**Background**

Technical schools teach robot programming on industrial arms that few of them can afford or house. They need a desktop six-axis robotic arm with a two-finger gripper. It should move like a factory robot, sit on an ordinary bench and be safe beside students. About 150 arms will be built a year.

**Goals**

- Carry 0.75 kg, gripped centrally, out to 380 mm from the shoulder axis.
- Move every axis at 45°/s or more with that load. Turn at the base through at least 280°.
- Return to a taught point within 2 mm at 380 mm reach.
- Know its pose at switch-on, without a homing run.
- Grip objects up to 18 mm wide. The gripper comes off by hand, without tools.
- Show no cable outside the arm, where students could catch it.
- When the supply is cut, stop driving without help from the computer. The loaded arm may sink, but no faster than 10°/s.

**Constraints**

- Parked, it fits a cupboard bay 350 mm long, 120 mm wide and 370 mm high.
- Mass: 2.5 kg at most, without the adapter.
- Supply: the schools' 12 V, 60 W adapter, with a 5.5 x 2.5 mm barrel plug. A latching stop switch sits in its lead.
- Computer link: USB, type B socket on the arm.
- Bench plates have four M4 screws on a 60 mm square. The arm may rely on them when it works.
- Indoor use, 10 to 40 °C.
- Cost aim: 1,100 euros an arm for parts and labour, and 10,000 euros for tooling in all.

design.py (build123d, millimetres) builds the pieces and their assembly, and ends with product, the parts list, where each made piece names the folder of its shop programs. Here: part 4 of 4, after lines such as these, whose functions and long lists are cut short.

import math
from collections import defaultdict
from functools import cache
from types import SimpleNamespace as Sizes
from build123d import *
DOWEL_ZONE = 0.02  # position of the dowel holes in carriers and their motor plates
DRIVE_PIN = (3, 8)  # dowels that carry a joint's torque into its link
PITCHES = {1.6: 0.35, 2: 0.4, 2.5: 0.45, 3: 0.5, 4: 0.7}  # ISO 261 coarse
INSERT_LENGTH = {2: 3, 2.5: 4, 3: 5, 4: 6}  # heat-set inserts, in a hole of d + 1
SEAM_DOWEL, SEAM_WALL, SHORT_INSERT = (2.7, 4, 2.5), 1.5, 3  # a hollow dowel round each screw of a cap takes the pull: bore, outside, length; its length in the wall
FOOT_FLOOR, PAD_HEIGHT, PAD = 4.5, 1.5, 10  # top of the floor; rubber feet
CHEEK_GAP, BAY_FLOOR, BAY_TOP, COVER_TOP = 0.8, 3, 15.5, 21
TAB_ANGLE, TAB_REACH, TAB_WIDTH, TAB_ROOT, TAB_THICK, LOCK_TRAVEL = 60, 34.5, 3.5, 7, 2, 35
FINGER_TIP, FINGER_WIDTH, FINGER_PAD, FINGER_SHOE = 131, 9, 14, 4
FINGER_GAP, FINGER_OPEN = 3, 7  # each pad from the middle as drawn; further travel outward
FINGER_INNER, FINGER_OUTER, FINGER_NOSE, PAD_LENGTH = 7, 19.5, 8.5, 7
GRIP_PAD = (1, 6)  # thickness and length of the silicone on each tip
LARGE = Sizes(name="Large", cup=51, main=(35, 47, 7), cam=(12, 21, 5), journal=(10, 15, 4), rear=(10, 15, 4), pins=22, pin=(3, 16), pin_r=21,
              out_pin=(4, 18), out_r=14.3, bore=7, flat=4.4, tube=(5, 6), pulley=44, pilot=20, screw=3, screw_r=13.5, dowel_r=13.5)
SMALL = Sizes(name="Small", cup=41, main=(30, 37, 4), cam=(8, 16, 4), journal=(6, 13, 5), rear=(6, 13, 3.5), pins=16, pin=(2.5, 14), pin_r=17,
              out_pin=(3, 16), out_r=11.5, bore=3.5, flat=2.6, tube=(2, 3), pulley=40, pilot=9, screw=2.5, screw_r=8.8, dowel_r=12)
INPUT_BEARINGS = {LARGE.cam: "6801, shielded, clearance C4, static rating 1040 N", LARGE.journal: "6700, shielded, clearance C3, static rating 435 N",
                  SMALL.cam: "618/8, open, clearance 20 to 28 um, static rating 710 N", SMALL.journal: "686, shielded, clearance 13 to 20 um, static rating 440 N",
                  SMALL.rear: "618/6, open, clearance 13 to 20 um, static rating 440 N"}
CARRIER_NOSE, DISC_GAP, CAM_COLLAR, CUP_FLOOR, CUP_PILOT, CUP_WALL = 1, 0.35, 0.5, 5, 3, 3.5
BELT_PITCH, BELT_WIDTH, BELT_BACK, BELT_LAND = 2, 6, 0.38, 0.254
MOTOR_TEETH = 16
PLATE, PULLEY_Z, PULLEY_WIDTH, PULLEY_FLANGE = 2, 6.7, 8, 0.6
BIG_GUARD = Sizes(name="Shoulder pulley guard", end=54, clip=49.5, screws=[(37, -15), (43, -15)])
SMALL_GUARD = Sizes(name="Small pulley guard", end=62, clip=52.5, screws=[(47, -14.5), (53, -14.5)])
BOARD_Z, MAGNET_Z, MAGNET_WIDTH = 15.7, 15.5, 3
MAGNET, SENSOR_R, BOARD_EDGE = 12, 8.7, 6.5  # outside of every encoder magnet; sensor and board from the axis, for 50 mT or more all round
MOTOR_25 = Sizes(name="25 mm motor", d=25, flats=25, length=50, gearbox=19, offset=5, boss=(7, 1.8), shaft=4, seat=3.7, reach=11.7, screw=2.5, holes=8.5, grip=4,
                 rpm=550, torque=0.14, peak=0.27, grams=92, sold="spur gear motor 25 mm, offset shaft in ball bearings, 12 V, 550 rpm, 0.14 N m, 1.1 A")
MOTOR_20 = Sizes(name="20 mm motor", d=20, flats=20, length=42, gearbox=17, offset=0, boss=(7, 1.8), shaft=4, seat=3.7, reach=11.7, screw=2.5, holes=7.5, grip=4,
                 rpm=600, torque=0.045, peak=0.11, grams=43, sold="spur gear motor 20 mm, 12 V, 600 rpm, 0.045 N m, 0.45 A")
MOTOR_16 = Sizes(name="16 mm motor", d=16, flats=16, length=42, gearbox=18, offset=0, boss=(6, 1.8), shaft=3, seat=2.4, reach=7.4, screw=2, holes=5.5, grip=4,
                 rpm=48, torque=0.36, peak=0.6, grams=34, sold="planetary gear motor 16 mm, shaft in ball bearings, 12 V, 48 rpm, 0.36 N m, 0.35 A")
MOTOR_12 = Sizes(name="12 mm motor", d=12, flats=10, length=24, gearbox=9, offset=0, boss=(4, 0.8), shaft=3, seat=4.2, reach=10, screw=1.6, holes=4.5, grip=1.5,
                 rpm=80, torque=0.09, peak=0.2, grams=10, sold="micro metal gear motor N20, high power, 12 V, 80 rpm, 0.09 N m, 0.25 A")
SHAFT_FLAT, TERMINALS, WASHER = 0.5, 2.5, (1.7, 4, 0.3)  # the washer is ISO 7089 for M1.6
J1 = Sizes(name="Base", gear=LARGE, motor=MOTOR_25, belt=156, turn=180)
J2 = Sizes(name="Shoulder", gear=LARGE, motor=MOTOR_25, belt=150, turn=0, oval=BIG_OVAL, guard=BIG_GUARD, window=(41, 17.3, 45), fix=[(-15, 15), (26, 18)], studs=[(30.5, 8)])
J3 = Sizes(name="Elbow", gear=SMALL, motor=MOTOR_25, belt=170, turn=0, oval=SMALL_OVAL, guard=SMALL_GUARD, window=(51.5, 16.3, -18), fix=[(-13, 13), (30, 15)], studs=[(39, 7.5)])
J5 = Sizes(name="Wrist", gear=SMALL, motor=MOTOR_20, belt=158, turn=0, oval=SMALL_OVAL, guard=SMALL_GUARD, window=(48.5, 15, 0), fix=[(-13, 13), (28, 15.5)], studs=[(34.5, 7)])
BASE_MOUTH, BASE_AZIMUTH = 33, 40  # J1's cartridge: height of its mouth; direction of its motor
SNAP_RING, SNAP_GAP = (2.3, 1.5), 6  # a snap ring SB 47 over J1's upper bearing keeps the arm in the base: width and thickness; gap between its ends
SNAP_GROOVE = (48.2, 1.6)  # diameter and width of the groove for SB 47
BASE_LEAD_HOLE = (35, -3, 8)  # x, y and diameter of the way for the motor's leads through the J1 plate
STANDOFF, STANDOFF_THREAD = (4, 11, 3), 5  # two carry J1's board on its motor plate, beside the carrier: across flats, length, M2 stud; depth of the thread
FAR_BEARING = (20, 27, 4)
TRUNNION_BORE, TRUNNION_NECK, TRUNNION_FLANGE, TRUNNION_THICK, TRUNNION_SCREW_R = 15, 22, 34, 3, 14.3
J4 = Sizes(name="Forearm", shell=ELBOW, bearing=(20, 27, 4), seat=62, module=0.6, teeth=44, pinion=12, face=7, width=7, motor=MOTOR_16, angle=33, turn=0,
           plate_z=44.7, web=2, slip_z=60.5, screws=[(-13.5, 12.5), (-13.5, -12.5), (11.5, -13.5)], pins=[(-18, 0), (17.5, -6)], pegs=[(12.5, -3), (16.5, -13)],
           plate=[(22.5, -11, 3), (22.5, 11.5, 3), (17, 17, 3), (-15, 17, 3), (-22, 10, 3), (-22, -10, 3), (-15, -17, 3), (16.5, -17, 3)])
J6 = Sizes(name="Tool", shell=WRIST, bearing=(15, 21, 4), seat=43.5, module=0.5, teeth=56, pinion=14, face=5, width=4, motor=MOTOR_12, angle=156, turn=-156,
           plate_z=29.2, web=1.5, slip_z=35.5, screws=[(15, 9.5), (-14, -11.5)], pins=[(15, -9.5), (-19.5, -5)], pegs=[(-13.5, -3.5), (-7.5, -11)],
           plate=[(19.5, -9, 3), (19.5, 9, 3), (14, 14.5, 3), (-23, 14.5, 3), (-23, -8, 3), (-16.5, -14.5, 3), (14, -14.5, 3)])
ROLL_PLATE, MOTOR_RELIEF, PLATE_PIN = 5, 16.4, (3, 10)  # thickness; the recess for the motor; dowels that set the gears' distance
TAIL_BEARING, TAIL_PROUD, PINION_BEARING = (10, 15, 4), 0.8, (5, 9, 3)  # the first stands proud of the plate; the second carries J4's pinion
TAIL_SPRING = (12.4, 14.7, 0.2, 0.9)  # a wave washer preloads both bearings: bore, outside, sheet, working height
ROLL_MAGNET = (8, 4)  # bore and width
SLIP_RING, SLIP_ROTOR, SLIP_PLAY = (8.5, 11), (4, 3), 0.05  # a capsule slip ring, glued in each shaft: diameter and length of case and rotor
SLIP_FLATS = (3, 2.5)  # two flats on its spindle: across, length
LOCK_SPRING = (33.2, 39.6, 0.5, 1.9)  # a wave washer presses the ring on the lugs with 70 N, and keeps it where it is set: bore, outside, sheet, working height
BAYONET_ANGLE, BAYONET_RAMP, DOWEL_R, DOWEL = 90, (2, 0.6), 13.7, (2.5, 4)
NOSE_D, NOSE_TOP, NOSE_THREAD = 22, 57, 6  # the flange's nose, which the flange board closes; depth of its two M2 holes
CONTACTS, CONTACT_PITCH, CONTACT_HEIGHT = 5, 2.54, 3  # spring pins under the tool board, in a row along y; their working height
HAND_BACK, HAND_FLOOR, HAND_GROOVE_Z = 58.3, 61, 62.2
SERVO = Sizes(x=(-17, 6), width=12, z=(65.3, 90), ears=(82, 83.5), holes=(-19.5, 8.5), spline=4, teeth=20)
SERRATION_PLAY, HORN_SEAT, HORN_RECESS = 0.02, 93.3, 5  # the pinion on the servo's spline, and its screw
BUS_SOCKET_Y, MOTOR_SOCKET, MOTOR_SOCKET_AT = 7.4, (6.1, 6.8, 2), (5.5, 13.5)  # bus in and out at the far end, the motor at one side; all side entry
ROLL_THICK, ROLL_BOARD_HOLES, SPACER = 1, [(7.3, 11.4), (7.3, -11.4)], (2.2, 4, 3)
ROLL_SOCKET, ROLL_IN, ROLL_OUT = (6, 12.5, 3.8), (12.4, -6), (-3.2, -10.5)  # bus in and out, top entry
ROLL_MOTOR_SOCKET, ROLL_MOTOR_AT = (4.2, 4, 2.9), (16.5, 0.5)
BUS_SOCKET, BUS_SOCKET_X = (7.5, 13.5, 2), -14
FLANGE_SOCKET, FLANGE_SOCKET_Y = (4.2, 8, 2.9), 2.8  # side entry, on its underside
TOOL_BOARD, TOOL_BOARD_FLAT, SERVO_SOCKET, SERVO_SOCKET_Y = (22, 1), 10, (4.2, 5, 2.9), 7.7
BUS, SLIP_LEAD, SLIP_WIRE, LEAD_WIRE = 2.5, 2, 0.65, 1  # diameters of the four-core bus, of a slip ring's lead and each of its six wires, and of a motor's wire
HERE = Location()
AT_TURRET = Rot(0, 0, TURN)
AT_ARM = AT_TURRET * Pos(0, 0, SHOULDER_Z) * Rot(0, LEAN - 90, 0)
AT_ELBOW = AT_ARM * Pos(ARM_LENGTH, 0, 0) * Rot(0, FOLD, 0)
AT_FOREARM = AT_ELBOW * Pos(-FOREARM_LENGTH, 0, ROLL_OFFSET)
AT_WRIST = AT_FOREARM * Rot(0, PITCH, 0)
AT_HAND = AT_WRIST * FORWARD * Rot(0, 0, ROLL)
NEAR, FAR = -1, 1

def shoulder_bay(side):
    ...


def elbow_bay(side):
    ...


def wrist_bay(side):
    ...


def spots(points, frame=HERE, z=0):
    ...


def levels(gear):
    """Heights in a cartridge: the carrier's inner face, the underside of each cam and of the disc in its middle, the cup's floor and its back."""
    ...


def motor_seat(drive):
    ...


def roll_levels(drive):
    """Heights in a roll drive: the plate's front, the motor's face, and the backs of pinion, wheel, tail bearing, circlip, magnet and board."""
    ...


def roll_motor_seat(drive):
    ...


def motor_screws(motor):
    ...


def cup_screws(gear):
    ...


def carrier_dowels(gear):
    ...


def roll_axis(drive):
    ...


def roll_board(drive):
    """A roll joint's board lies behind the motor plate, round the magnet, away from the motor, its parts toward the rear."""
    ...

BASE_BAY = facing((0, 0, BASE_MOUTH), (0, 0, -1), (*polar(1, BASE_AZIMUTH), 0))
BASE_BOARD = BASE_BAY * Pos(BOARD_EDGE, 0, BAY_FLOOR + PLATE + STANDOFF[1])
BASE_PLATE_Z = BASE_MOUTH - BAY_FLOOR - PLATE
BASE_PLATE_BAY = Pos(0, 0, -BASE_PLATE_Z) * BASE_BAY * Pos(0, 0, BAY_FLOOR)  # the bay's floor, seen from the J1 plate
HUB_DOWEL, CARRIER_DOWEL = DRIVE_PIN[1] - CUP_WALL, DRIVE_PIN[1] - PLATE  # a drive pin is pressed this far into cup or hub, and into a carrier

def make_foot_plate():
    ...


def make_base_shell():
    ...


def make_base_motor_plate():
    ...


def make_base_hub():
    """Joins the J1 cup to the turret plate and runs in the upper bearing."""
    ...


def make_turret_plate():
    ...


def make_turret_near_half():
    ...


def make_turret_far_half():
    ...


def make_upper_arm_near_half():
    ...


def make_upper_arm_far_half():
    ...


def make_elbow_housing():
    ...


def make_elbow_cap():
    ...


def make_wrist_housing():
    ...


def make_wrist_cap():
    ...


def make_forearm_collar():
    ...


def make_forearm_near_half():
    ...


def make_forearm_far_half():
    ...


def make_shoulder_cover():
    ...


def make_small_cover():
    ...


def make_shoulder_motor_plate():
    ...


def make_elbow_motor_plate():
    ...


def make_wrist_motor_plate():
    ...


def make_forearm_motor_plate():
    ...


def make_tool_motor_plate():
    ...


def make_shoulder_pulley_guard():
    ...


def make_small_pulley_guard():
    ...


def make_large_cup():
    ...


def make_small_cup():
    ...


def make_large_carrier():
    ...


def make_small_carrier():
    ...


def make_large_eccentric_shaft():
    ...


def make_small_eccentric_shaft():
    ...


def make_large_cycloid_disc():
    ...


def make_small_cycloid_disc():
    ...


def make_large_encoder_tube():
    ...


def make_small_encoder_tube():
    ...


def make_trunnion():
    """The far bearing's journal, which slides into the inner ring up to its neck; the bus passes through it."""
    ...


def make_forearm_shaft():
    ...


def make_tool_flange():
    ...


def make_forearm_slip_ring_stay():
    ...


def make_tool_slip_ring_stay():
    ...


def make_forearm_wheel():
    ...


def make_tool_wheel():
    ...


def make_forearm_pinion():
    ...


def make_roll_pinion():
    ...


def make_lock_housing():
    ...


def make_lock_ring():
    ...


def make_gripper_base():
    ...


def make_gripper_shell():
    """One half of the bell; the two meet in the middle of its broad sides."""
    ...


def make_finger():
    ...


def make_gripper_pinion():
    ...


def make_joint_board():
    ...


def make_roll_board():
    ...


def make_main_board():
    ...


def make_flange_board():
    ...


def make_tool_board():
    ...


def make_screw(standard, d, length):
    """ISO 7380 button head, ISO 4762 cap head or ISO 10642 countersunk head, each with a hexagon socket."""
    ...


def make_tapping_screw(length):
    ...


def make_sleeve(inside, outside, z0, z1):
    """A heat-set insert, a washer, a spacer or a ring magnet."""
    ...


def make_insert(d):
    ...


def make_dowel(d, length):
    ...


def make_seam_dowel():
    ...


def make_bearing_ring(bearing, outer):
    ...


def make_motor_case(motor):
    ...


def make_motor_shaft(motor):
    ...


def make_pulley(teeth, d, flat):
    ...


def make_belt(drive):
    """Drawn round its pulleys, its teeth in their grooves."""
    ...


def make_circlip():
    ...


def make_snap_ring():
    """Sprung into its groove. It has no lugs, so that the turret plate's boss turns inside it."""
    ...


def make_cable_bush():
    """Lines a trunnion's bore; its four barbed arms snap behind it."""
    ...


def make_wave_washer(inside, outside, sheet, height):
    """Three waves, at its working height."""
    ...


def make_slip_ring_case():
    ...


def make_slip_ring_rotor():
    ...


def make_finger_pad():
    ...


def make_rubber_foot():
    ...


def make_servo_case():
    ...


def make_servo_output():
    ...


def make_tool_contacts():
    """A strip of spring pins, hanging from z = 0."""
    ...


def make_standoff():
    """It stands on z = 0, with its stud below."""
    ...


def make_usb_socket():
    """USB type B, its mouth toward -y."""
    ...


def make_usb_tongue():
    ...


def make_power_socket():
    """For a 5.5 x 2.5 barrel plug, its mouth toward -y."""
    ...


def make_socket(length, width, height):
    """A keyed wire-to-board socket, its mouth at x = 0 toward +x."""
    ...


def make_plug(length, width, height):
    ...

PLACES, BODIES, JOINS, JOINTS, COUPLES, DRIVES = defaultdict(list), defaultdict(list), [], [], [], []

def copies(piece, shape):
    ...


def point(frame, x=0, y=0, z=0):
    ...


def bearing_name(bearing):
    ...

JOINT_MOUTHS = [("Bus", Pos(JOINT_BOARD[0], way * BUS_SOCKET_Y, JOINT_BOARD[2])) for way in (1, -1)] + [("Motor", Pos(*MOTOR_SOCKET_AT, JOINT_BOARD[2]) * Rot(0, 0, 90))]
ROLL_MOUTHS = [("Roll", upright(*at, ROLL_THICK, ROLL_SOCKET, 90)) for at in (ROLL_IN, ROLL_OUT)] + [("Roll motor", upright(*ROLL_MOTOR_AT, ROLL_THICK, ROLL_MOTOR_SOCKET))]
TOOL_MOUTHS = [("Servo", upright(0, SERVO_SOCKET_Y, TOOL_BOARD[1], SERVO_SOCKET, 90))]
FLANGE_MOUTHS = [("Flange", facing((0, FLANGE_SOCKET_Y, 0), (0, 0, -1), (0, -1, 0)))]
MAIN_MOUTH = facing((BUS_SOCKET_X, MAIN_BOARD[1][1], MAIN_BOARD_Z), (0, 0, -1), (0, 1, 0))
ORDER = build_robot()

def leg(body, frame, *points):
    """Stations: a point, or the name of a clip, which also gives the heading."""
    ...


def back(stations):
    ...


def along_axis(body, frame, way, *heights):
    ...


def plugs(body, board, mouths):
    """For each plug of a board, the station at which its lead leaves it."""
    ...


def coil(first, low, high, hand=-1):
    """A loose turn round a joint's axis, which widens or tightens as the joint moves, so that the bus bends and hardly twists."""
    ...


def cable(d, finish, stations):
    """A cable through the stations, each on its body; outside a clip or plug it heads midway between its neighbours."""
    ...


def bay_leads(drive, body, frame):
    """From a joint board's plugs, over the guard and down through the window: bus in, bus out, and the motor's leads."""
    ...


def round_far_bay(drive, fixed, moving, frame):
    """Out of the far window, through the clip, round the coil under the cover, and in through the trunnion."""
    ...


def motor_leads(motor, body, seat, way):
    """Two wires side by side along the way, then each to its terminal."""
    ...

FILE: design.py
def lay_cables():
    shoulder, elbow, wrist, low = AT_TURRET * shoulder_bay(NEAR), AT_ARM * elbow_bay(NEAR), AT_FOREARM * wrist_bay(NEAR), Rot(0, 0, BASE_AZIMUTH)
    roll_4, roll_6 = AT_ELBOW * roll_axis(J4), AT_WRIST * roll_axis(J6)
    out_1, in_1, motor_1 = plugs("base", BASE_BOARD, JOINT_MOUTHS)  # a board's two bus sockets lie in parallel
    in_2, out_2, motor_2 = bay_leads(J2, "turret", shoulder)
    in_3, out_3, motor_3 = bay_leads(J3, "upper arm", elbow)
    in_4, out_4, motor_4 = plugs("elbow", roll_4 * roll_board(J4), ROLL_MOUTHS)
    in_5, out_5, motor_5 = bay_leads(J5, "forearm", wrist)
    in_6, out_6, motor_6 = plugs("wrist", roll_6 * roll_board(J6), ROLL_MOUTHS)
    bus = [
        # main board to J1
        plugs("base", HERE, [("Bus", MAIN_MOUTH)])[0] + leg("base", HERE, (-16, -11, 22.5), (-20, -4, 14.5), "Foot in", (-11, 12, 6.5))
        + leg("base", low, (9, 6.5, 6.5), (20, 0, 6.5), (33, -7.5, 9), (44.5, -7.5, 12), (48.5, -1.5, 13.2), (46, 5, 14)) + back(in_1),
        # J1 to J2: up through the encoder tube and the hub, and round a coil in the turret
        out_1 + leg("base", low, (46.5, -10.5, 13.5), (49, -17.5, 11), (44, -22.5, 8.5), (30, -19.5, 7), "Foot", (9.5, -8.5, 6.5), (2, -2, 9.5))
        + along_axis("base", HERE, 1, 16) + along_axis("turret", HERE, 1, 22, 56, 84)
        + leg("turret", AT_TURRET, (-1.5, 5, 95.5), (3.5, 8, 99.5), (11, 6.5, 99.5), *coil(0, 97.5, 102.5), (1.5, -15, 103.5), (-14, -8, 105), (-12, 12, 104.5), "Turret",
              (23.5, 13, 106), (27, 0.5, 113.5), (23, -14, 123.5), (21, -23, 126.5)) + back(in_2),
        # J2 to J3
        out_2 + leg("turret", AT_TURRET, (15.5, -20, 130.5), (17.5, 0, 128.5), (18, 19.5, 125)) + round_far_bay(J2, "turret", "upper arm", AT_TURRET * shoulder_bay(FAR))
        + leg("upper arm", AT_ARM, (2, 18.5, 0), (9, 12.5, -0.5), (21, 10, -2), "Upper arm", (55.5, 7, -4.5), (65, 3, -9), (76, -2, -15), (86.5, -9.5, -18.5), (91, -18, -19)) + back(in_3),
        # J3 to J4, with a loop that lets the cap come off
        out_3 + leg("upper arm", AT_ARM, (88.5, -15, -15.5), (89, 2, -15.5), (89.5, 17, -16)) + round_far_bay(J3, "upper arm", "elbow", AT_ARM * elbow_bay(FAR))
        + leg("elbow", AT_ELBOW, (2, 12.5, 0), "Elbow in", (16.5, 8, 6), (13, 6, 16), (0, 5.5, 18), (-14, 4, 13), (-24.5, -3, 8)) + back(in_4),
        # J5 to J6, likewise
        out_5 + leg("forearm", AT_FOREARM, (51, -11.5, 15.5), (50.5, 0, 15.5), (50.5, 14, 15)) + round_far_bay(J5, "forearm", "wrist", AT_FOREARM * wrist_bay(FAR))
        + leg("wrist", AT_WRIST, (0, 11.5, -2), "Wrist in", (6, 7.5, -16), (16.5, 6, -12), (16.5, 5.5, 2.5), (7, 5.5, 10.5), (-6, 6, 12.5)) + back(in_6)]
    rotor_4, rotor_6 = (along_axis(body, frame, 1, roll_levels(drive).magnet, drive.slip_z - SLIP_ROTOR[1]) for drive, body, frame in ((J4, "elbow", roll_4), (J6, "wrist", roll_6)))
    slip_leads = [
        # J4's board to its slip ring, and from there to J5
        out_4 + leg("elbow", roll_4, (2.5, -9, 24), (1, -3, 22), (-0.5, 1.5, 26)) + rotor_4,
        along_axis("forearm", roll_4, 1, J4.slip_z + SLIP_RING[1]) + leg("forearm", AT_FOREARM, (75, -1, 3), "Forearm", (58, -8.5, 18.5), (50.5, -13.5, 18)) + back(in_5),
        # J6's board to its slip ring
        out_6 + leg("wrist", roll_6, (-2.5, 12.5, 4.5), (0.5, 8, 1), (3, 3, 4), (1, 2, 15.5)) + rotor_6]
    # From that slip ring to the flange board: six wires side by side, with a loop in the nose that lets the plug be reached
    loop = (along_axis("hand", AT_HAND, 1, J6.slip_z + SLIP_RING[1])
            + leg("hand", AT_HAND, (0, -0.1, 48.7), (0, -0.9, 50.4), (0, -2.8, 51), (0, -5.8, 51), (0, -7.4, 51.6), (0, -8, 53.1), (0, -7.4, 54.6), (0, -5.8, 55.2), (0, -2, 55.25))
            + back(plugs("hand", AT_HAND * Pos(0, 0, NOSE_TOP), FLANGE_MOUTHS)[0]))
    servo = plugs("hand", AT_HAND * Pos(0, 0, HAND_FLOOR), TOOL_MOUTHS)[0] + leg("hand", AT_HAND, (0, 9, 71), (0, 13, 72.5), (0, 15.5, 76), (0, 12, 79.5), (0, SERVO.width / 2, 80))
    return [
        *[cable(BUS, "grey plastic", way) for way in bus],
        *[cable(SLIP_LEAD, "black plastic", way) for way in slip_leads],
        *[cable(SLIP_WIRE, "black plastic", [(body, at + Plane(AT_HAND).x_dir * (k - 2.5), held) for body, at, held in loop]) for k in range(6)],
        *motor_leads(MOTOR_25, "base", BASE_BAY * motor_seat(J1), motor_1 + leg("base", HERE, (24, -8, 16), (31, -7, 20), (*BASE_LEAD_HOLE[:2], BASE_PLATE_Z + PLATE / 2))
                     + leg("base", HERE, (37, 3, 50), (38, 7.5, 73), (37, 11, 80.5), (34.5, 17, 83))),
        *motor_leads(MOTOR_25, "turret", shoulder * motor_seat(J2), motor_2 + leg("turret", AT_TURRET, (16, -20, 124), (16, 0, 123.5), (14.5, 17, 126.5), (5.5, 28, 129.5), (-2, 27, 124.5))),
        *motor_leads(MOTOR_25, "upper arm", elbow * motor_seat(J3), motor_3 + leg("upper arm", AT_ARM, (90, -17.5, -13.5), (92, 0, -12.5), (93, 17, -10.5), (93, 23, -4.5), (87, 24.5, 0))),
        *motor_leads(MOTOR_20, "forearm", wrist * motor_seat(J5), motor_5 + leg("forearm", AT_FOREARM, (45.5, -11.5, 14), (45, 3.5, 13.5), (45.5, 17.5, 10.5), (41, 18.5, 2.5), (45.5, 19.5, -2.5))),
        *motor_leads(MOTOR_16, "elbow", roll_4 * roll_motor_seat(J4), motor_4 + leg("elbow", roll_4, (-16, 1, 30), (-12.5, 5, 17), (-5, 9.5, 6.5), (0, 11, 3.5), (5, 11.5, 2.5))),
        *motor_leads(MOTOR_12, "wrist", roll_6 * roll_motor_seat(J6), motor_6 + leg("wrist", roll_6, (16.5, 2.5, 13.5), (11.5, 4, 9), (0, 4.5, 5.5), (-4.5, 4.5, 5), (-9, 5, 5))),
        *[cable(0.9, colour, [(body, at + Plane(AT_HAND).x_dir * x, held) for body, at, held in servo])
          for x, colour in ((-1, "black plastic"), (0, "red plastic"), (1, "orange plastic"))]]  # the servo's lead, with slack to plug it in


CABLES = lay_cables()


# ======== What each piece is
WHITE = "#e8e8f3 paint"
BEARINGS = [*INPUT_BEARINGS, LARGE.main, SMALL.main, FAR_BEARING, J6.bearing, PINION_BEARING]


def made(material, finish, *names):
    return {name: {"folder": name.lower().replace(" ", "_"), "material": material, "finish": finish} for name in names}


def bought(what, material, finish, grams, **more):
    return {"bought": what, "material": material, "finish": finish, "grams": round(grams, 2), **more}


def tapped(d, places, depth):
    """Threads that run from each place down its z axis."""
    return [{"male": False, "d": d, "pitch": PITCHES[d], "from": point(p), "to": point(p, z=-depth)} for p in places]


def hardened_pin(d, length):
    return bought(f"hardened dowel pin {d} m6 x {length}, steel, ISO 8734", "hardened steel, 60 HRC", "ground steel", 0.0062 * d * d * length)


def ring_magnet(inside, width):
    return bought(f"ring magnet {MAGNET} x {inside} x {width}, NdFeB N42, magnetised across", "neodymium", "nickel", 0.0059 * (MAGNET ** 2 - inside ** 2) * width)


def wave_washer(sizes, newtons, grams):
    return bought("wave spring washer {1} x {0} x {2}, working height {3}, ".format(*sizes) + f"{newtons} N", "spring steel", "blackened steel", grams, flexible=True)


def bought_pieces():
    pieces = {name: {"bought": f"{standard} {name.split()[-1]}", "finish": "#4a4a50 steel"} for name in PLACES
              for kind, standard in (("Button screw", "ISO7380"), ("Cap screw", "ISO4762"), ("Countersunk screw", "ISO10642"), ("Tapping screw", "TAPPING")) if name.startswith(kind)}
    pieces |= {f"Insert M{d}": {"bought": f"INSERT M{d}x{length}"} for d, length in INSERT_LENGTH.items()}
    for bearing in BEARINGS:
        grams = math.pi / 4 * (bearing[1] ** 2 - bearing[0] ** 2) * bearing[2] * 0.0052
        sold = "ball bearing {} x {} x {}, {}, greased".format(*bearing, INPUT_BEARINGS.get(bearing, "shielded"))
        for ring, share in (("inner", 0.35), ("outer", 0.65)):
            pieces[f"{bearing_name(bearing)} {ring} ring"] = bought(sold, "bearing steel", "ground steel", grams * share)
    for motor in (MOTOR_25, MOTOR_20, MOTOR_16, MOTOR_12):
        pieces[f"{motor.name} case"] = bought(motor.sold, "steel", "zinc steel", motor.grams, threads=tapped(motor.screw, spots(motor_screws(motor)), motor.grip))
        pieces[f"{motor.name} shaft"] = bought(motor.sold, "steel", "steel", 0.1 * motor.shaft ** 2)
    for gear in (LARGE, SMALL):
        pieces[f"{gear.name} ring pin"] = hardened_pin(*gear.pin)
        pieces[f"{gear.name} output pin"] = hardened_pin(*gear.out_pin)
        pieces[f"{gear.name} input pulley"] = bought(f"timing pulley GT2, {gear.pulley} teeth, 6 mm belt, no hub or flanges, D bore {gear.journal[0]}", "aluminium 6061", "aluminium", 0.215 * gear.pulley)
        pieces[f"{gear.name} encoder magnet"] = ring_magnet(gear.tube[1], MAGNET_WIDTH)
    for drive in (J1, J2, J3, J5):
        pieces[f"{drive.name} belt"] = bought(f"timing belt round-tooth 2 mm, 6 wide, endless, {drive.belt} long, {drive.belt // BELT_PITCH} teeth", "rubber", "black rubber", 1.2, flexible=True)
    for kind, sold, colour, grams in (("Bus", "Pico-Lock 2.0 socket with its keyed plug, 4 ways, 6 A", "black", 0.3), ("Motor", "Pico-Lock 1.5 socket with its keyed plug, 2 ways, 3 A", "black", 0.15),
                                      ("Roll", "EH 2.5 socket with its keyed plug, 4 ways, 3 A", "white", 0.3), ("Roll motor", "SH 1.0 socket with its keyed plug, 2 ways, 1 A", "white", 0.1),
                                      ("Servo", "SH 1.0 socket with its keyed plug, 3 ways, 1 A", "white", 0.1), ("Flange", "SH 1.0 socket with its keyed plug, 6 ways, 1 A", "white", 0.15)):
        pieces |= {f"{kind} socket": bought(sold, "pbt", f"{colour} plastic", grams), f"{kind} plug": bought(sold, "pbt", "grey plastic", 0.7 * grams)}
    usb, slip_ring = "USB type B socket for boards", "capsule slip ring {} x {}, 6 ways of 1.5 A, gold contacts, spindle with two flats {} across, with leads".format(*SLIP_RING, SLIP_FLATS[0])
    servo = "serial bus micro servo 21 g, coreless, steel gears, with current limit and feedback, 8 V, 0.2 N m held, 0.5 N m at 1 A"
    return pieces | {
        "Motor pulley": bought(f"timing pulley GT2, {MOTOR_TEETH} teeth, 6 mm belt, no hub, D bore 4", "aluminium 6061", "aluminium", 1.4),
        "Roll encoder magnet": ring_magnet(*ROLL_MAGNET),
        "Circlip": bought("external circlip DIN 471 10 x 1", "spring steel", "blackened steel", 0.35, flexible=True),
        "Snap ring": bought("snap ring for bores SB 47, without lugs, {} x {}, groove {} x {}".format(*SNAP_RING, *SNAP_GROOVE), "spring steel", "blackened steel", 3.7, flexible=True),
        "Lock spring": wave_washer(LOCK_SPRING, 70, 1.4),
        "Tail spring": wave_washer(TAIL_SPRING, 20, 0.08),
        "Slip ring case": bought(slip_ring, "pbt", "black plastic", 1.2),
        "Slip ring rotor": bought(slip_ring, "pbt and brass", "black plastic", 0.4),
        "Board spacer": bought("nylon spacer M2 x {2}, {0} x {1}".format(*SPACER), "pa6", "white plastic", 0.03),
        "Plate pin": {"bought": "ISO2338 {}x{}".format(*PLATE_PIN)},
        "Washer M1.6": bought("plain washer {} x {} x {}".format(*WASHER), "steel", "zinc steel", 0.03),
        "Drive pin": {"bought": "ISO2338 {}x{}".format(*DRIVE_PIN)},
        "Finger pad": bought(f"self-adhesive silicone pad {FINGER_PAD} x {GRIP_PAD[1]} x {GRIP_PAD[0]}", "silicone", "#e8e8f3 rubber", 0.1),
        "Rubber foot": {"bought": f"FOOT {PAD}x{PAD_HEIGHT}"},
        "Tool dowel": {"bought": "ISO2338 {}x{}".format(*DOWEL)},
        "Tool contacts": bought(f"spring contact strip for boards, {CONTACTS} pins at {CONTACT_PITCH}, 2 A, free height 3.7, working height {CONTACT_HEIGHT}", "pbt and brass", "gold", 0.3),
        "Short insert M2.5": {"bought": f"INSERT M2.5x{SHORT_INSERT}"},
        "Seam dowel": bought("hollow dowel {1} h7 x {2}, bore {0}, stainless, ground".format(*SEAM_DOWEL), "stainless steel 303", "ground steel", 0.13),
        "Board standoff": bought("male-female hexagon standoff M2 x {1} + {2}, {0} across flats, brass".format(*STANDOFF), "brass", "brass", 1.2,
                                 threads=tapped(2, [Pos(0, 0, STANDOFF[1])], STANDOFF_THREAD) + [{**tapped(2, [HERE], STANDOFF[2])[0], "male": True}]),
        "Servo case": bought(servo, "pa6, glass-filled", "black plastic", 20.5),
        "Servo output": bought(servo, "brass", "brass", 0.5, threads=tapped(2.5, [Pos(0, 0, HORN_SEAT - 0.1)], 5.9)),
        "Cable bush": bought(f"cable bush, snap-in, for a {TRUNNION_BORE} mm hole", "pa6", "black plastic", 0.7),
        "USB socket": bought(usb, "brass, nickel-plated", "nickel", 2.8),
        "USB socket tongue": bought(usb, "pbt", "white plastic", 0.3),
        "Power socket": bought("right-angle power jack for a 5.5 x 2.5 barrel plug, 5 A", "pbt", "black plastic", 1.8)}


def made_pieces():
    # Bearing seats, dowel holes, studs and the fingers' guides in nylon are sintered with stock on them, and then bored, reamed or milled to the sizes drawn
    sized = lambda *names: [f"{gear.name} {name}" for name in names for gear in (LARGE, SMALL)]
    pieces = {
        **made("PA12", WHITE, "Foot plate", "Base shell", "Turret plate", "Turret near half", "Turret far half", "Upper arm near half", "Upper arm far half",
               "Elbow housing", "Elbow cap", "Forearm collar", "Forearm near half", "Forearm far half", "Wrist housing", "Wrist cap",
               "Lock housing", "Lock ring", "Gripper base", "Gripper shell", "Finger"),
        **made("PA12", "white plastic", BIG_GUARD.name, SMALL_GUARD.name, "Forearm slip ring stay", "Tool slip ring stay"),
        **made("ABS", "#e8e8f3 plastic", "Shoulder cover", "Small cover"),
        **made("aluminium 6061-T6", "aluminium", *[f"{drive.name} motor plate" for drive in (J1, J2, J3, J4, J5, J6)], *sized("cup", "carrier"), "Base hub", "Trunnion", "Forearm shaft"),
        **made("aluminium 6061-T6", WHITE, "Tool flange"),
        **made("alloy steel 42CrMo4", "steel", *sized("eccentric shaft"), "Roll pinion", "Forearm pinion", "Forearm wheel"),
        **made("wear steel 450 HB", "steel", *sized("cycloid disc")),
        **made("brass C360", "brass", "Tool wheel", "Gripper pinion"),
        **made("brass C260", "brass", *sized("encoder tube")),
        **made("FR4", "green", "Main board", "Joint board", "Roll board", "Flange board", "Tool board")}
    for gear in (LARGE, SMALL):
        pieces[f"{gear.name} cup"]["threads"] = tapped(gear.screw, spots(cup_screws(gear), z=levels(gear).floor), CUP_FLOOR)
    return pieces


def dowel_positions():
    """A carrier's two dowels enter its plate at once: each piece has both holes reamed on the mill in one holding."""
    holes = {f"{gear.name} carrier": spots(carrier_dowels(gear), z=BAY_FLOOR - CARRIER_DOWEL / 2) for gear in (LARGE, SMALL)}
    for drive in (J1, J2, J3, J5):
        holes[f"{drive.name} motor plate"] = spots(carrier_dowels(drive.gear), BASE_PLATE_BAY if drive is J1 else HERE, PLATE / 2)
    return {name: {"general": "ISO 2768-mK", "features": [{"at": point(p), "position": DOWEL_ZONE} for p in places]} for name, places in holes.items()}

def moves(j1, j2, j3, j4, j5, j6, grip, seconds):
    return {"move": {"J1": j1, "J2": j2, "J3": j3, "J4": j4, "J5": j5, "J6": j6, "grip": grip}, "seconds": seconds}


if __name__ == "__main__":
    assembly = Compound(children=[
        *copies("Foot plate", make_foot_plate()),  # Foot plate
        *copies("Base shell", make_base_shell()),  # Base shell
        *copies("Turret plate", make_turret_plate()),  # Turret plate
        *copies("Turret near half", make_turret_near_half()),  # Turret near half
        *copies("Turret far half", make_turret_far_half()),  # Turret far half
        *copies("Upper arm near half", make_upper_arm_near_half()),  # Upper arm near half
        *copies("Upper arm far half", make_upper_arm_far_half()),  # Upper arm far half
        *copies("Elbow housing", make_elbow_housing()),  # Elbow housing
        *copies("Elbow cap", make_elbow_cap()),  # Elbow cap
        *copies("Forearm collar", make_forearm_collar()),  # Forearm collar
        *copies("Forearm near half", make_forearm_near_half()),  # Forearm near half
        *copies("Forearm far half", make_forearm_far_half()),  # Forearm far half
        *copies("Wrist housing", make_wrist_housing()),  # Wrist housing
        *copies("Wrist cap", make_wrist_cap()),  # Wrist cap
        *copies("Lock housing", make_lock_housing()),  # Lock housing
        *copies("Lock ring", make_lock_ring()),  # Lock ring
        *copies("Gripper base", make_gripper_base()),  # Gripper base
        *copies("Gripper shell", make_gripper_shell()),  # Gripper shell
        *copies("Finger", make_finger()),  # Finger
        *copies("Shoulder cover", make_shoulder_cover()),  # Shoulder cover
        *copies("Small cover", make_small_cover()),  # Small cover
        *copies("Shoulder pulley guard", make_shoulder_pulley_guard()),  # Shoulder pulley guard
        *copies("Small pulley guard", make_small_pulley_guard()),  # Small pulley guard
        *copies("Forearm slip ring stay", make_forearm_slip_ring_stay()),  # Forearm slip ring stay
        *copies("Tool slip ring stay", make_tool_slip_ring_stay()),  # Tool slip ring stay
        *copies("Base motor plate", make_base_motor_plate()),  # Base motor plate
        *copies("Shoulder motor plate", make_shoulder_motor_plate()),  # Shoulder motor plate
        *copies("Elbow motor plate", make_elbow_motor_plate()),  # Elbow motor plate
        *copies("Forearm motor plate", make_forearm_motor_plate()),  # Forearm motor plate
        *copies("Wrist motor plate", make_wrist_motor_plate()),  # Wrist motor plate
        *copies("Tool motor plate", make_tool_motor_plate()),  # Tool motor plate
        *copies("Large cup", make_large_cup()),  # Large cup
        *copies("Small cup", make_small_cup()),  # Small cup
        *copies("Large carrier", make_large_carrier()),  # Large carrier
        *copies("Small carrier", make_small_carrier()),  # Small carrier
        *copies("Base hub", make_base_hub()),  # Base hub
        *copies("Trunnion", make_trunnion()),  # Trunnion
        *copies("Forearm shaft", make_forearm_shaft()),  # Forearm shaft
        *copies("Tool flange", make_tool_flange()),  # Tool flange
        *copies("Large eccentric shaft", make_large_eccentric_shaft()),  # Large eccentric shaft
        *copies("Small eccentric shaft", make_small_eccentric_shaft()),  # Small eccentric shaft
        *copies("Roll pinion", make_roll_pinion()),  # Roll pinion
        *copies("Forearm pinion", make_forearm_pinion()),  # Forearm pinion
        *copies("Large cycloid disc", make_large_cycloid_disc()),  # Large cycloid disc
        *copies("Small cycloid disc", make_small_cycloid_disc()),  # Small cycloid disc
        *copies("Forearm wheel", make_forearm_wheel()),  # Forearm wheel
        *copies("Tool wheel", make_tool_wheel()),  # Tool wheel
        *copies("Gripper pinion", make_gripper_pinion()),  # Gripper pinion
        *copies("Large encoder tube", make_large_encoder_tube()),  # Large encoder tube
        *copies("Small encoder tube", make_small_encoder_tube()),  # Small encoder tube
        *copies("Main board", make_main_board()),  # Main board
        *copies("Joint board", make_joint_board()),  # Joint board
        *copies("Roll board", make_roll_board()),  # Roll board
        *copies("Flange board", make_flange_board()),  # Flange board
        *copies("Tool board", make_tool_board()),  # Tool board
        *copies("Button screw M2.5x5", make_screw("ISO7380", 2.5, 5)),  # Button screw M2.5x5
        *copies("Button screw M2.5x8", make_screw("ISO7380", 2.5, 8)),  # Button screw M2.5x8
        *copies("Tapping screw 2.2x6.5", make_tapping_screw(6.5)),  # Tapping screw 2.2x6.5
        *copies("Button screw M3x8", make_screw("ISO7380", 3, 8)),  # Button screw M3x8
        *copies("Cap screw M3x40", make_screw("ISO4762", 3, 40)),  # Cap screw M3x40
        *copies("Countersunk screw M2x4", make_screw("ISO10642", 2, 4)),  # Countersunk screw M2x4
        *copies("Countersunk screw M2.5x5", make_screw("ISO10642", 2.5, 5)),  # Countersunk screw M2.5x5
        *copies("Countersunk screw M2x5", make_screw("ISO10642", 2, 5)),  # Countersunk screw M2x5
        *copies("Cap screw M1.6x3", make_screw("ISO4762", 1.6, 3)),  # Cap screw M1.6x3
        *copies("Button screw M2.5x6", make_screw("ISO7380", 2.5, 6)),  # Button screw M2.5x6
        *copies("Tapping screw 2.2x9.5", make_tapping_screw(9.5)),  # Tapping screw 2.2x9.5
        *copies("Cap screw M2x8", make_screw("ISO4762", 2, 8)),  # Cap screw M2x8
        *copies("Cap screw M2x5", make_screw("ISO4762", 2, 5)),  # Cap screw M2x5
        *copies("Short insert M2.5", make_sleeve(2.5, 3.5, -SHORT_INSERT, 0)),  # Short insert M2.5
        *copies("Seam dowel", make_seam_dowel()),  # Seam dowel
        *copies("Board standoff", make_standoff()),  # Board standoff
        *copies("Insert M2", make_insert(2)),  # Insert M2
        *copies("Insert M2.5", make_insert(2.5)),  # Insert M2.5
        *copies("Insert M3", make_insert(3)),  # Insert M3
        *copies("Insert M4", make_insert(4)),  # Insert M4
        *copies("Bearing 35x47x7 inner ring", make_bearing_ring(LARGE.main, False)),  # Bearing 35x47x7 inner ring
        *copies("Bearing 35x47x7 outer ring", make_bearing_ring(LARGE.main, True)),  # Bearing 35x47x7 outer ring
        *copies("Bearing 12x21x5 inner ring", make_bearing_ring(LARGE.cam, False)),  # Bearing 12x21x5 inner ring
        *copies("Bearing 12x21x5 outer ring", make_bearing_ring(LARGE.cam, True)),  # Bearing 12x21x5 outer ring
        *copies("Bearing 10x15x4 inner ring", make_bearing_ring(LARGE.journal, False)),  # Bearing 10x15x4 inner ring
        *copies("Bearing 10x15x4 outer ring", make_bearing_ring(LARGE.journal, True)),  # Bearing 10x15x4 outer ring
        *copies("Bearing 30x37x4 inner ring", make_bearing_ring(SMALL.main, False)),  # Bearing 30x37x4 inner ring
        *copies("Bearing 30x37x4 outer ring", make_bearing_ring(SMALL.main, True)),  # Bearing 30x37x4 outer ring
        *copies("Bearing 8x16x4 inner ring", make_bearing_ring(SMALL.cam, False)),  # Bearing 8x16x4 inner ring
        *copies("Bearing 8x16x4 outer ring", make_bearing_ring(SMALL.cam, True)),  # Bearing 8x16x4 outer ring
        *copies("Bearing 6x13x5 inner ring", make_bearing_ring(SMALL.journal, False)),  # Bearing 6x13x5 inner ring
        *copies("Bearing 6x13x5 outer ring", make_bearing_ring(SMALL.journal, True)),  # Bearing 6x13x5 outer ring
        *copies("Bearing 6x13x3.5 inner ring", make_bearing_ring(SMALL.rear, False)),  # Bearing 6x13x3.5 inner ring
        *copies("Bearing 6x13x3.5 outer ring", make_bearing_ring(SMALL.rear, True)),  # Bearing 6x13x3.5 outer ring
        *copies("Bearing 20x27x4 inner ring", make_bearing_ring(FAR_BEARING, False)),  # Bearing 20x27x4 inner ring
        *copies("Bearing 20x27x4 outer ring", make_bearing_ring(FAR_BEARING, True)),  # Bearing 20x27x4 outer ring
        *copies("Bearing 15x21x4 inner ring", make_bearing_ring(J6.bearing, False)),  # Bearing 15x21x4 inner ring
        *copies("Bearing 15x21x4 outer ring", make_bearing_ring(J6.bearing, True)),  # Bearing 15x21x4 outer ring
        *copies("Bearing 5x9x3 inner ring", make_bearing_ring(PINION_BEARING, False)),  # Bearing 5x9x3 inner ring
        *copies("Bearing 5x9x3 outer ring", make_bearing_ring(PINION_BEARING, True)),  # Bearing 5x9x3 outer ring
        *copies("25 mm motor case", make_motor_case(MOTOR_25)),  # 25 mm motor case
        *copies("25 mm motor shaft", make_motor_shaft(MOTOR_25)),  # 25 mm motor shaft
        *copies("20 mm motor case", make_motor_case(MOTOR_20)),  # 20 mm motor case
        *copies("20 mm motor shaft", make_motor_shaft(MOTOR_20)),  # 20 mm motor shaft
        *copies("16 mm motor case", make_motor_case(MOTOR_16)),  # 16 mm motor case
        *copies("16 mm motor shaft", make_motor_shaft(MOTOR_16)),  # 16 mm motor shaft
        *copies("12 mm motor case", make_motor_case(MOTOR_12)),  # 12 mm motor case
        *copies("12 mm motor shaft", make_motor_shaft(MOTOR_12)),  # 12 mm motor shaft
        *copies("Large ring pin", make_dowel(*LARGE.pin)),  # Large ring pin
        *copies("Large output pin", make_dowel(*LARGE.out_pin)),  # Large output pin
        *copies("Large input pulley", make_pulley(LARGE.pulley, LARGE.journal[0], LARGE.flat)),  # Large input pulley
        *copies("Large encoder magnet", make_sleeve(LARGE.tube[1] + 0.05, MAGNET, 0, MAGNET_WIDTH)),  # Large encoder magnet
        *copies("Small ring pin", make_dowel(*SMALL.pin)),  # Small ring pin
        *copies("Small output pin", make_dowel(*SMALL.out_pin)),  # Small output pin
        *copies("Small input pulley", make_pulley(SMALL.pulley, SMALL.journal[0], SMALL.flat)),  # Small input pulley
        *copies("Small encoder magnet", make_sleeve(SMALL.tube[1] + 0.05, MAGNET, 0, MAGNET_WIDTH)),  # Small encoder magnet
        *copies("Base belt", make_belt(J1)),  # Base belt
        *copies("Shoulder belt", make_belt(J2)),  # Shoulder belt
        *copies("Elbow belt", make_belt(J3)),  # Elbow belt
        *copies("Wrist belt", make_belt(J5)),  # Wrist belt
        *copies("Motor pulley", make_pulley(MOTOR_TEETH, MOTOR_25.shaft, MOTOR_25.shaft / 2 - SHAFT_FLAT)),  # Motor pulley
        *copies("Roll encoder magnet", make_sleeve(ROLL_MAGNET[0] + 0.05, MAGNET, 0, ROLL_MAGNET[1])),  # Roll encoder magnet
        *copies("Circlip", make_circlip()),  # Circlip
        *copies("Snap ring", make_snap_ring()),  # Snap ring
        *copies("Lock spring", make_wave_washer(*LOCK_SPRING)),  # Lock spring
        *copies("Tail spring", make_wave_washer(*TAIL_SPRING)),  # Tail spring
        *copies("Slip ring case", make_slip_ring_case()),  # Slip ring case
        *copies("Slip ring rotor", make_slip_ring_rotor()),  # Slip ring rotor
        *copies("Board spacer", make_sleeve(*SPACER[:2], 0, SPACER[2])),  # Board spacer
        *copies("Washer M1.6", make_sleeve(WASHER[0], WASHER[1], 0, WASHER[2])),  # Washer M1.6
        *copies("Drive pin", make_dowel(*DRIVE_PIN)),  # Drive pin
        *copies("Plate pin", make_dowel(*PLATE_PIN)),  # Plate pin
        *copies("Finger pad", make_finger_pad()),  # Finger pad
        *copies("Rubber foot", make_rubber_foot()),  # Rubber foot
        *copies("Tool dowel", make_dowel(*DOWEL)),  # Tool dowel
        *copies("Tool contacts", make_tool_contacts()),  # Tool contacts
        *copies("Servo case", make_servo_case()),  # Servo case
        *copies("Servo output", make_servo_output()),  # Servo output
        *copies("Cable bush", make_cable_bush()),  # Cable bush
        *copies("USB socket", make_usb_socket()),  # USB socket
        *copies("USB socket tongue", make_usb_tongue()),  # USB socket tongue
        *copies("Power socket", make_power_socket()),  # Power socket
        *copies("Motor socket", make_socket(*MOTOR_SOCKET)),  # Motor socket
        *copies("Motor plug", make_plug(*MOTOR_SOCKET)),  # Motor plug
        *copies("Roll socket", make_socket(*ROLL_SOCKET)),  # Roll socket
        *copies("Roll plug", make_plug(*ROLL_SOCKET)),  # Roll plug
        *copies("Roll motor socket", make_socket(*ROLL_MOTOR_SOCKET)),  # Roll motor socket
        *copies("Roll motor plug", make_plug(*ROLL_MOTOR_SOCKET)),  # Roll motor plug
        *copies("Servo socket", make_socket(*SERVO_SOCKET)),  # Servo socket
        *copies("Servo plug", make_plug(*SERVO_SOCKET)),  # Servo plug
        *copies("Flange socket", make_socket(*FLANGE_SOCKET)),  # Flange socket
        *copies("Flange plug", make_plug(*FLANGE_SOCKET)),  # Flange plug
        *copies("Bus socket", make_socket(*BUS_SOCKET)),  # Bus socket
        *copies("Bus plug", make_plug(*BUS_SOCKET)),  # Bus plug
    ])

    product = {
        "name": "Ctrl desktop six-axis robot arm",
        "yearly": 150,
        "pieces": made_pieces() | bought_pieces(),
        "bodies": dict(BODIES),
        "joins": JOINS,
        "joints": JOINTS,
        "couples": COUPLES,
        "stops": [{"joint": "tool lock", "at": at, "between": ["Lock ring-1", "Lock housing-1"]} for at in (0, LOCK_TRAVEL)]
        + [{"joint": f"finger {k}", "at": FINGER_OPEN, "between": [f"Finger-{k}", f"Gripper shell-{k}"]} for k in (1, 2)],
        "tolerances": dowel_positions(),
        "drives": DRIVES,
        "tools": [{"on": "Gripper base-1", "at": point(AT_HAND, z=FINGER_TIP - PAD_LENGTH / 2), "payload_kg": 0.75}],
        # Supply: one rail, 12 V 5 A from an outside adapter through the power socket, a 5 A fuse, an ideal diode (0.06 V) and the bus. The controller limits
        #   acceleration so that the drives together stay under 5 A. Each board makes its own 3.3 V (25 mA); the tool board makes 8 V (1 A) for the servo.
        #   What the motors feed back goes into 34 ohms (6 W) on the main board from 14.5 V on; the 3.3 V regulators bear 45 V.
        # USB: both data lines pass a TVS array beside the socket.
        # Stop: a latching switch in the adapter's lead; adapter and switch lie outside, and are not drawn. The main board senses the inlet ahead of the diode
        #   and, without its controller, puts 4.7 ohms across the rail, which falls under 6 V in 3 ms even while the arm feeds it. Under 10 V each axis cuts its bridge and brakes.
        # Bus: 12 V, ground and RS-485 at 500 kbit/s, by a plugged lead from each board to the next; two cores of 0.34 mm2 and a twisted pair of 0.05.
        #   Each controller has a THVD2410, which bears 70 V. Frames carry a CRC; an axis that hears no good one for 20 ms stops and holds.
        #   The bus lies in a slack coil at J1, J2, J3 and J5, and passes J4 and J6 by slip rings, with two ways of 1.5 A for each pole of the supply.
        # J1, J2, J3: 25 mm motor, 1.1 A rated, held to 2.1 A; J5: 20 mm motor, 0.45 A, held to 1.1 A. Each has the DRV8874 of its joint board and a plugged pair.
        # J4, J6: 16 and 12 mm motors, 0.35 and 0.25 A, held to 0.55 A by the DRV8231A of their roll boards; a plugged pair each.
        #   Every axis's controller sets its bridge's limit, reads the current back, and falls to the rated current when the axis is blocked.
        # Encoders: an MA730 on each joint and roll board, beside the ring magnet on that joint's output and in its plane.
        # Brakes: no friction brakes. At a stop, or when the supply goes, two transistors on each board short its motor, so that the loaded arm sinks at about 6 degrees a second.
        # Tool: J6's slip ring is plugged into the flange board. Its flat 12 V land is dead until a tool grounds the presence land, and has a resettable fuse (0.75 A, trips at 1.5).
        # Gripper: the tool board's spring pins meet the lands, and the servo's lead is plugged into it; the servo holds with the current that it is told.
        "cables": CABLES,
        "order": ORDER,
        "show": [moves(-55, -62, 62, 0, -100, -40, 80, 1.6), moves(-55, -75, 62, 0, -103, -40, 80, 0.6), moves(-55, -75, 62, 0, -103, -40, 10, 0.4),
                 moves(20, -35, 105, 90, -10, 70, 10, 1.5), moves(110, -75, 62, 0, -103, 140, 10, 1.6), moves(110, -75, 62, 0, -103, 140, 80, 0.4),
                 moves(0, 0, 0, 0, 0, 0, 0, 1.6)],
        "stands": False,  # folded it stands on its feet; stretched or loaded it must be bolted down
        "mounted": ["Foot plate-1"],  # bolted to the bench by its four M4 inserts
        "spec": {"size": [297, None, 330], "grams": 1900, "volts": 12, "watts": 60},
    }
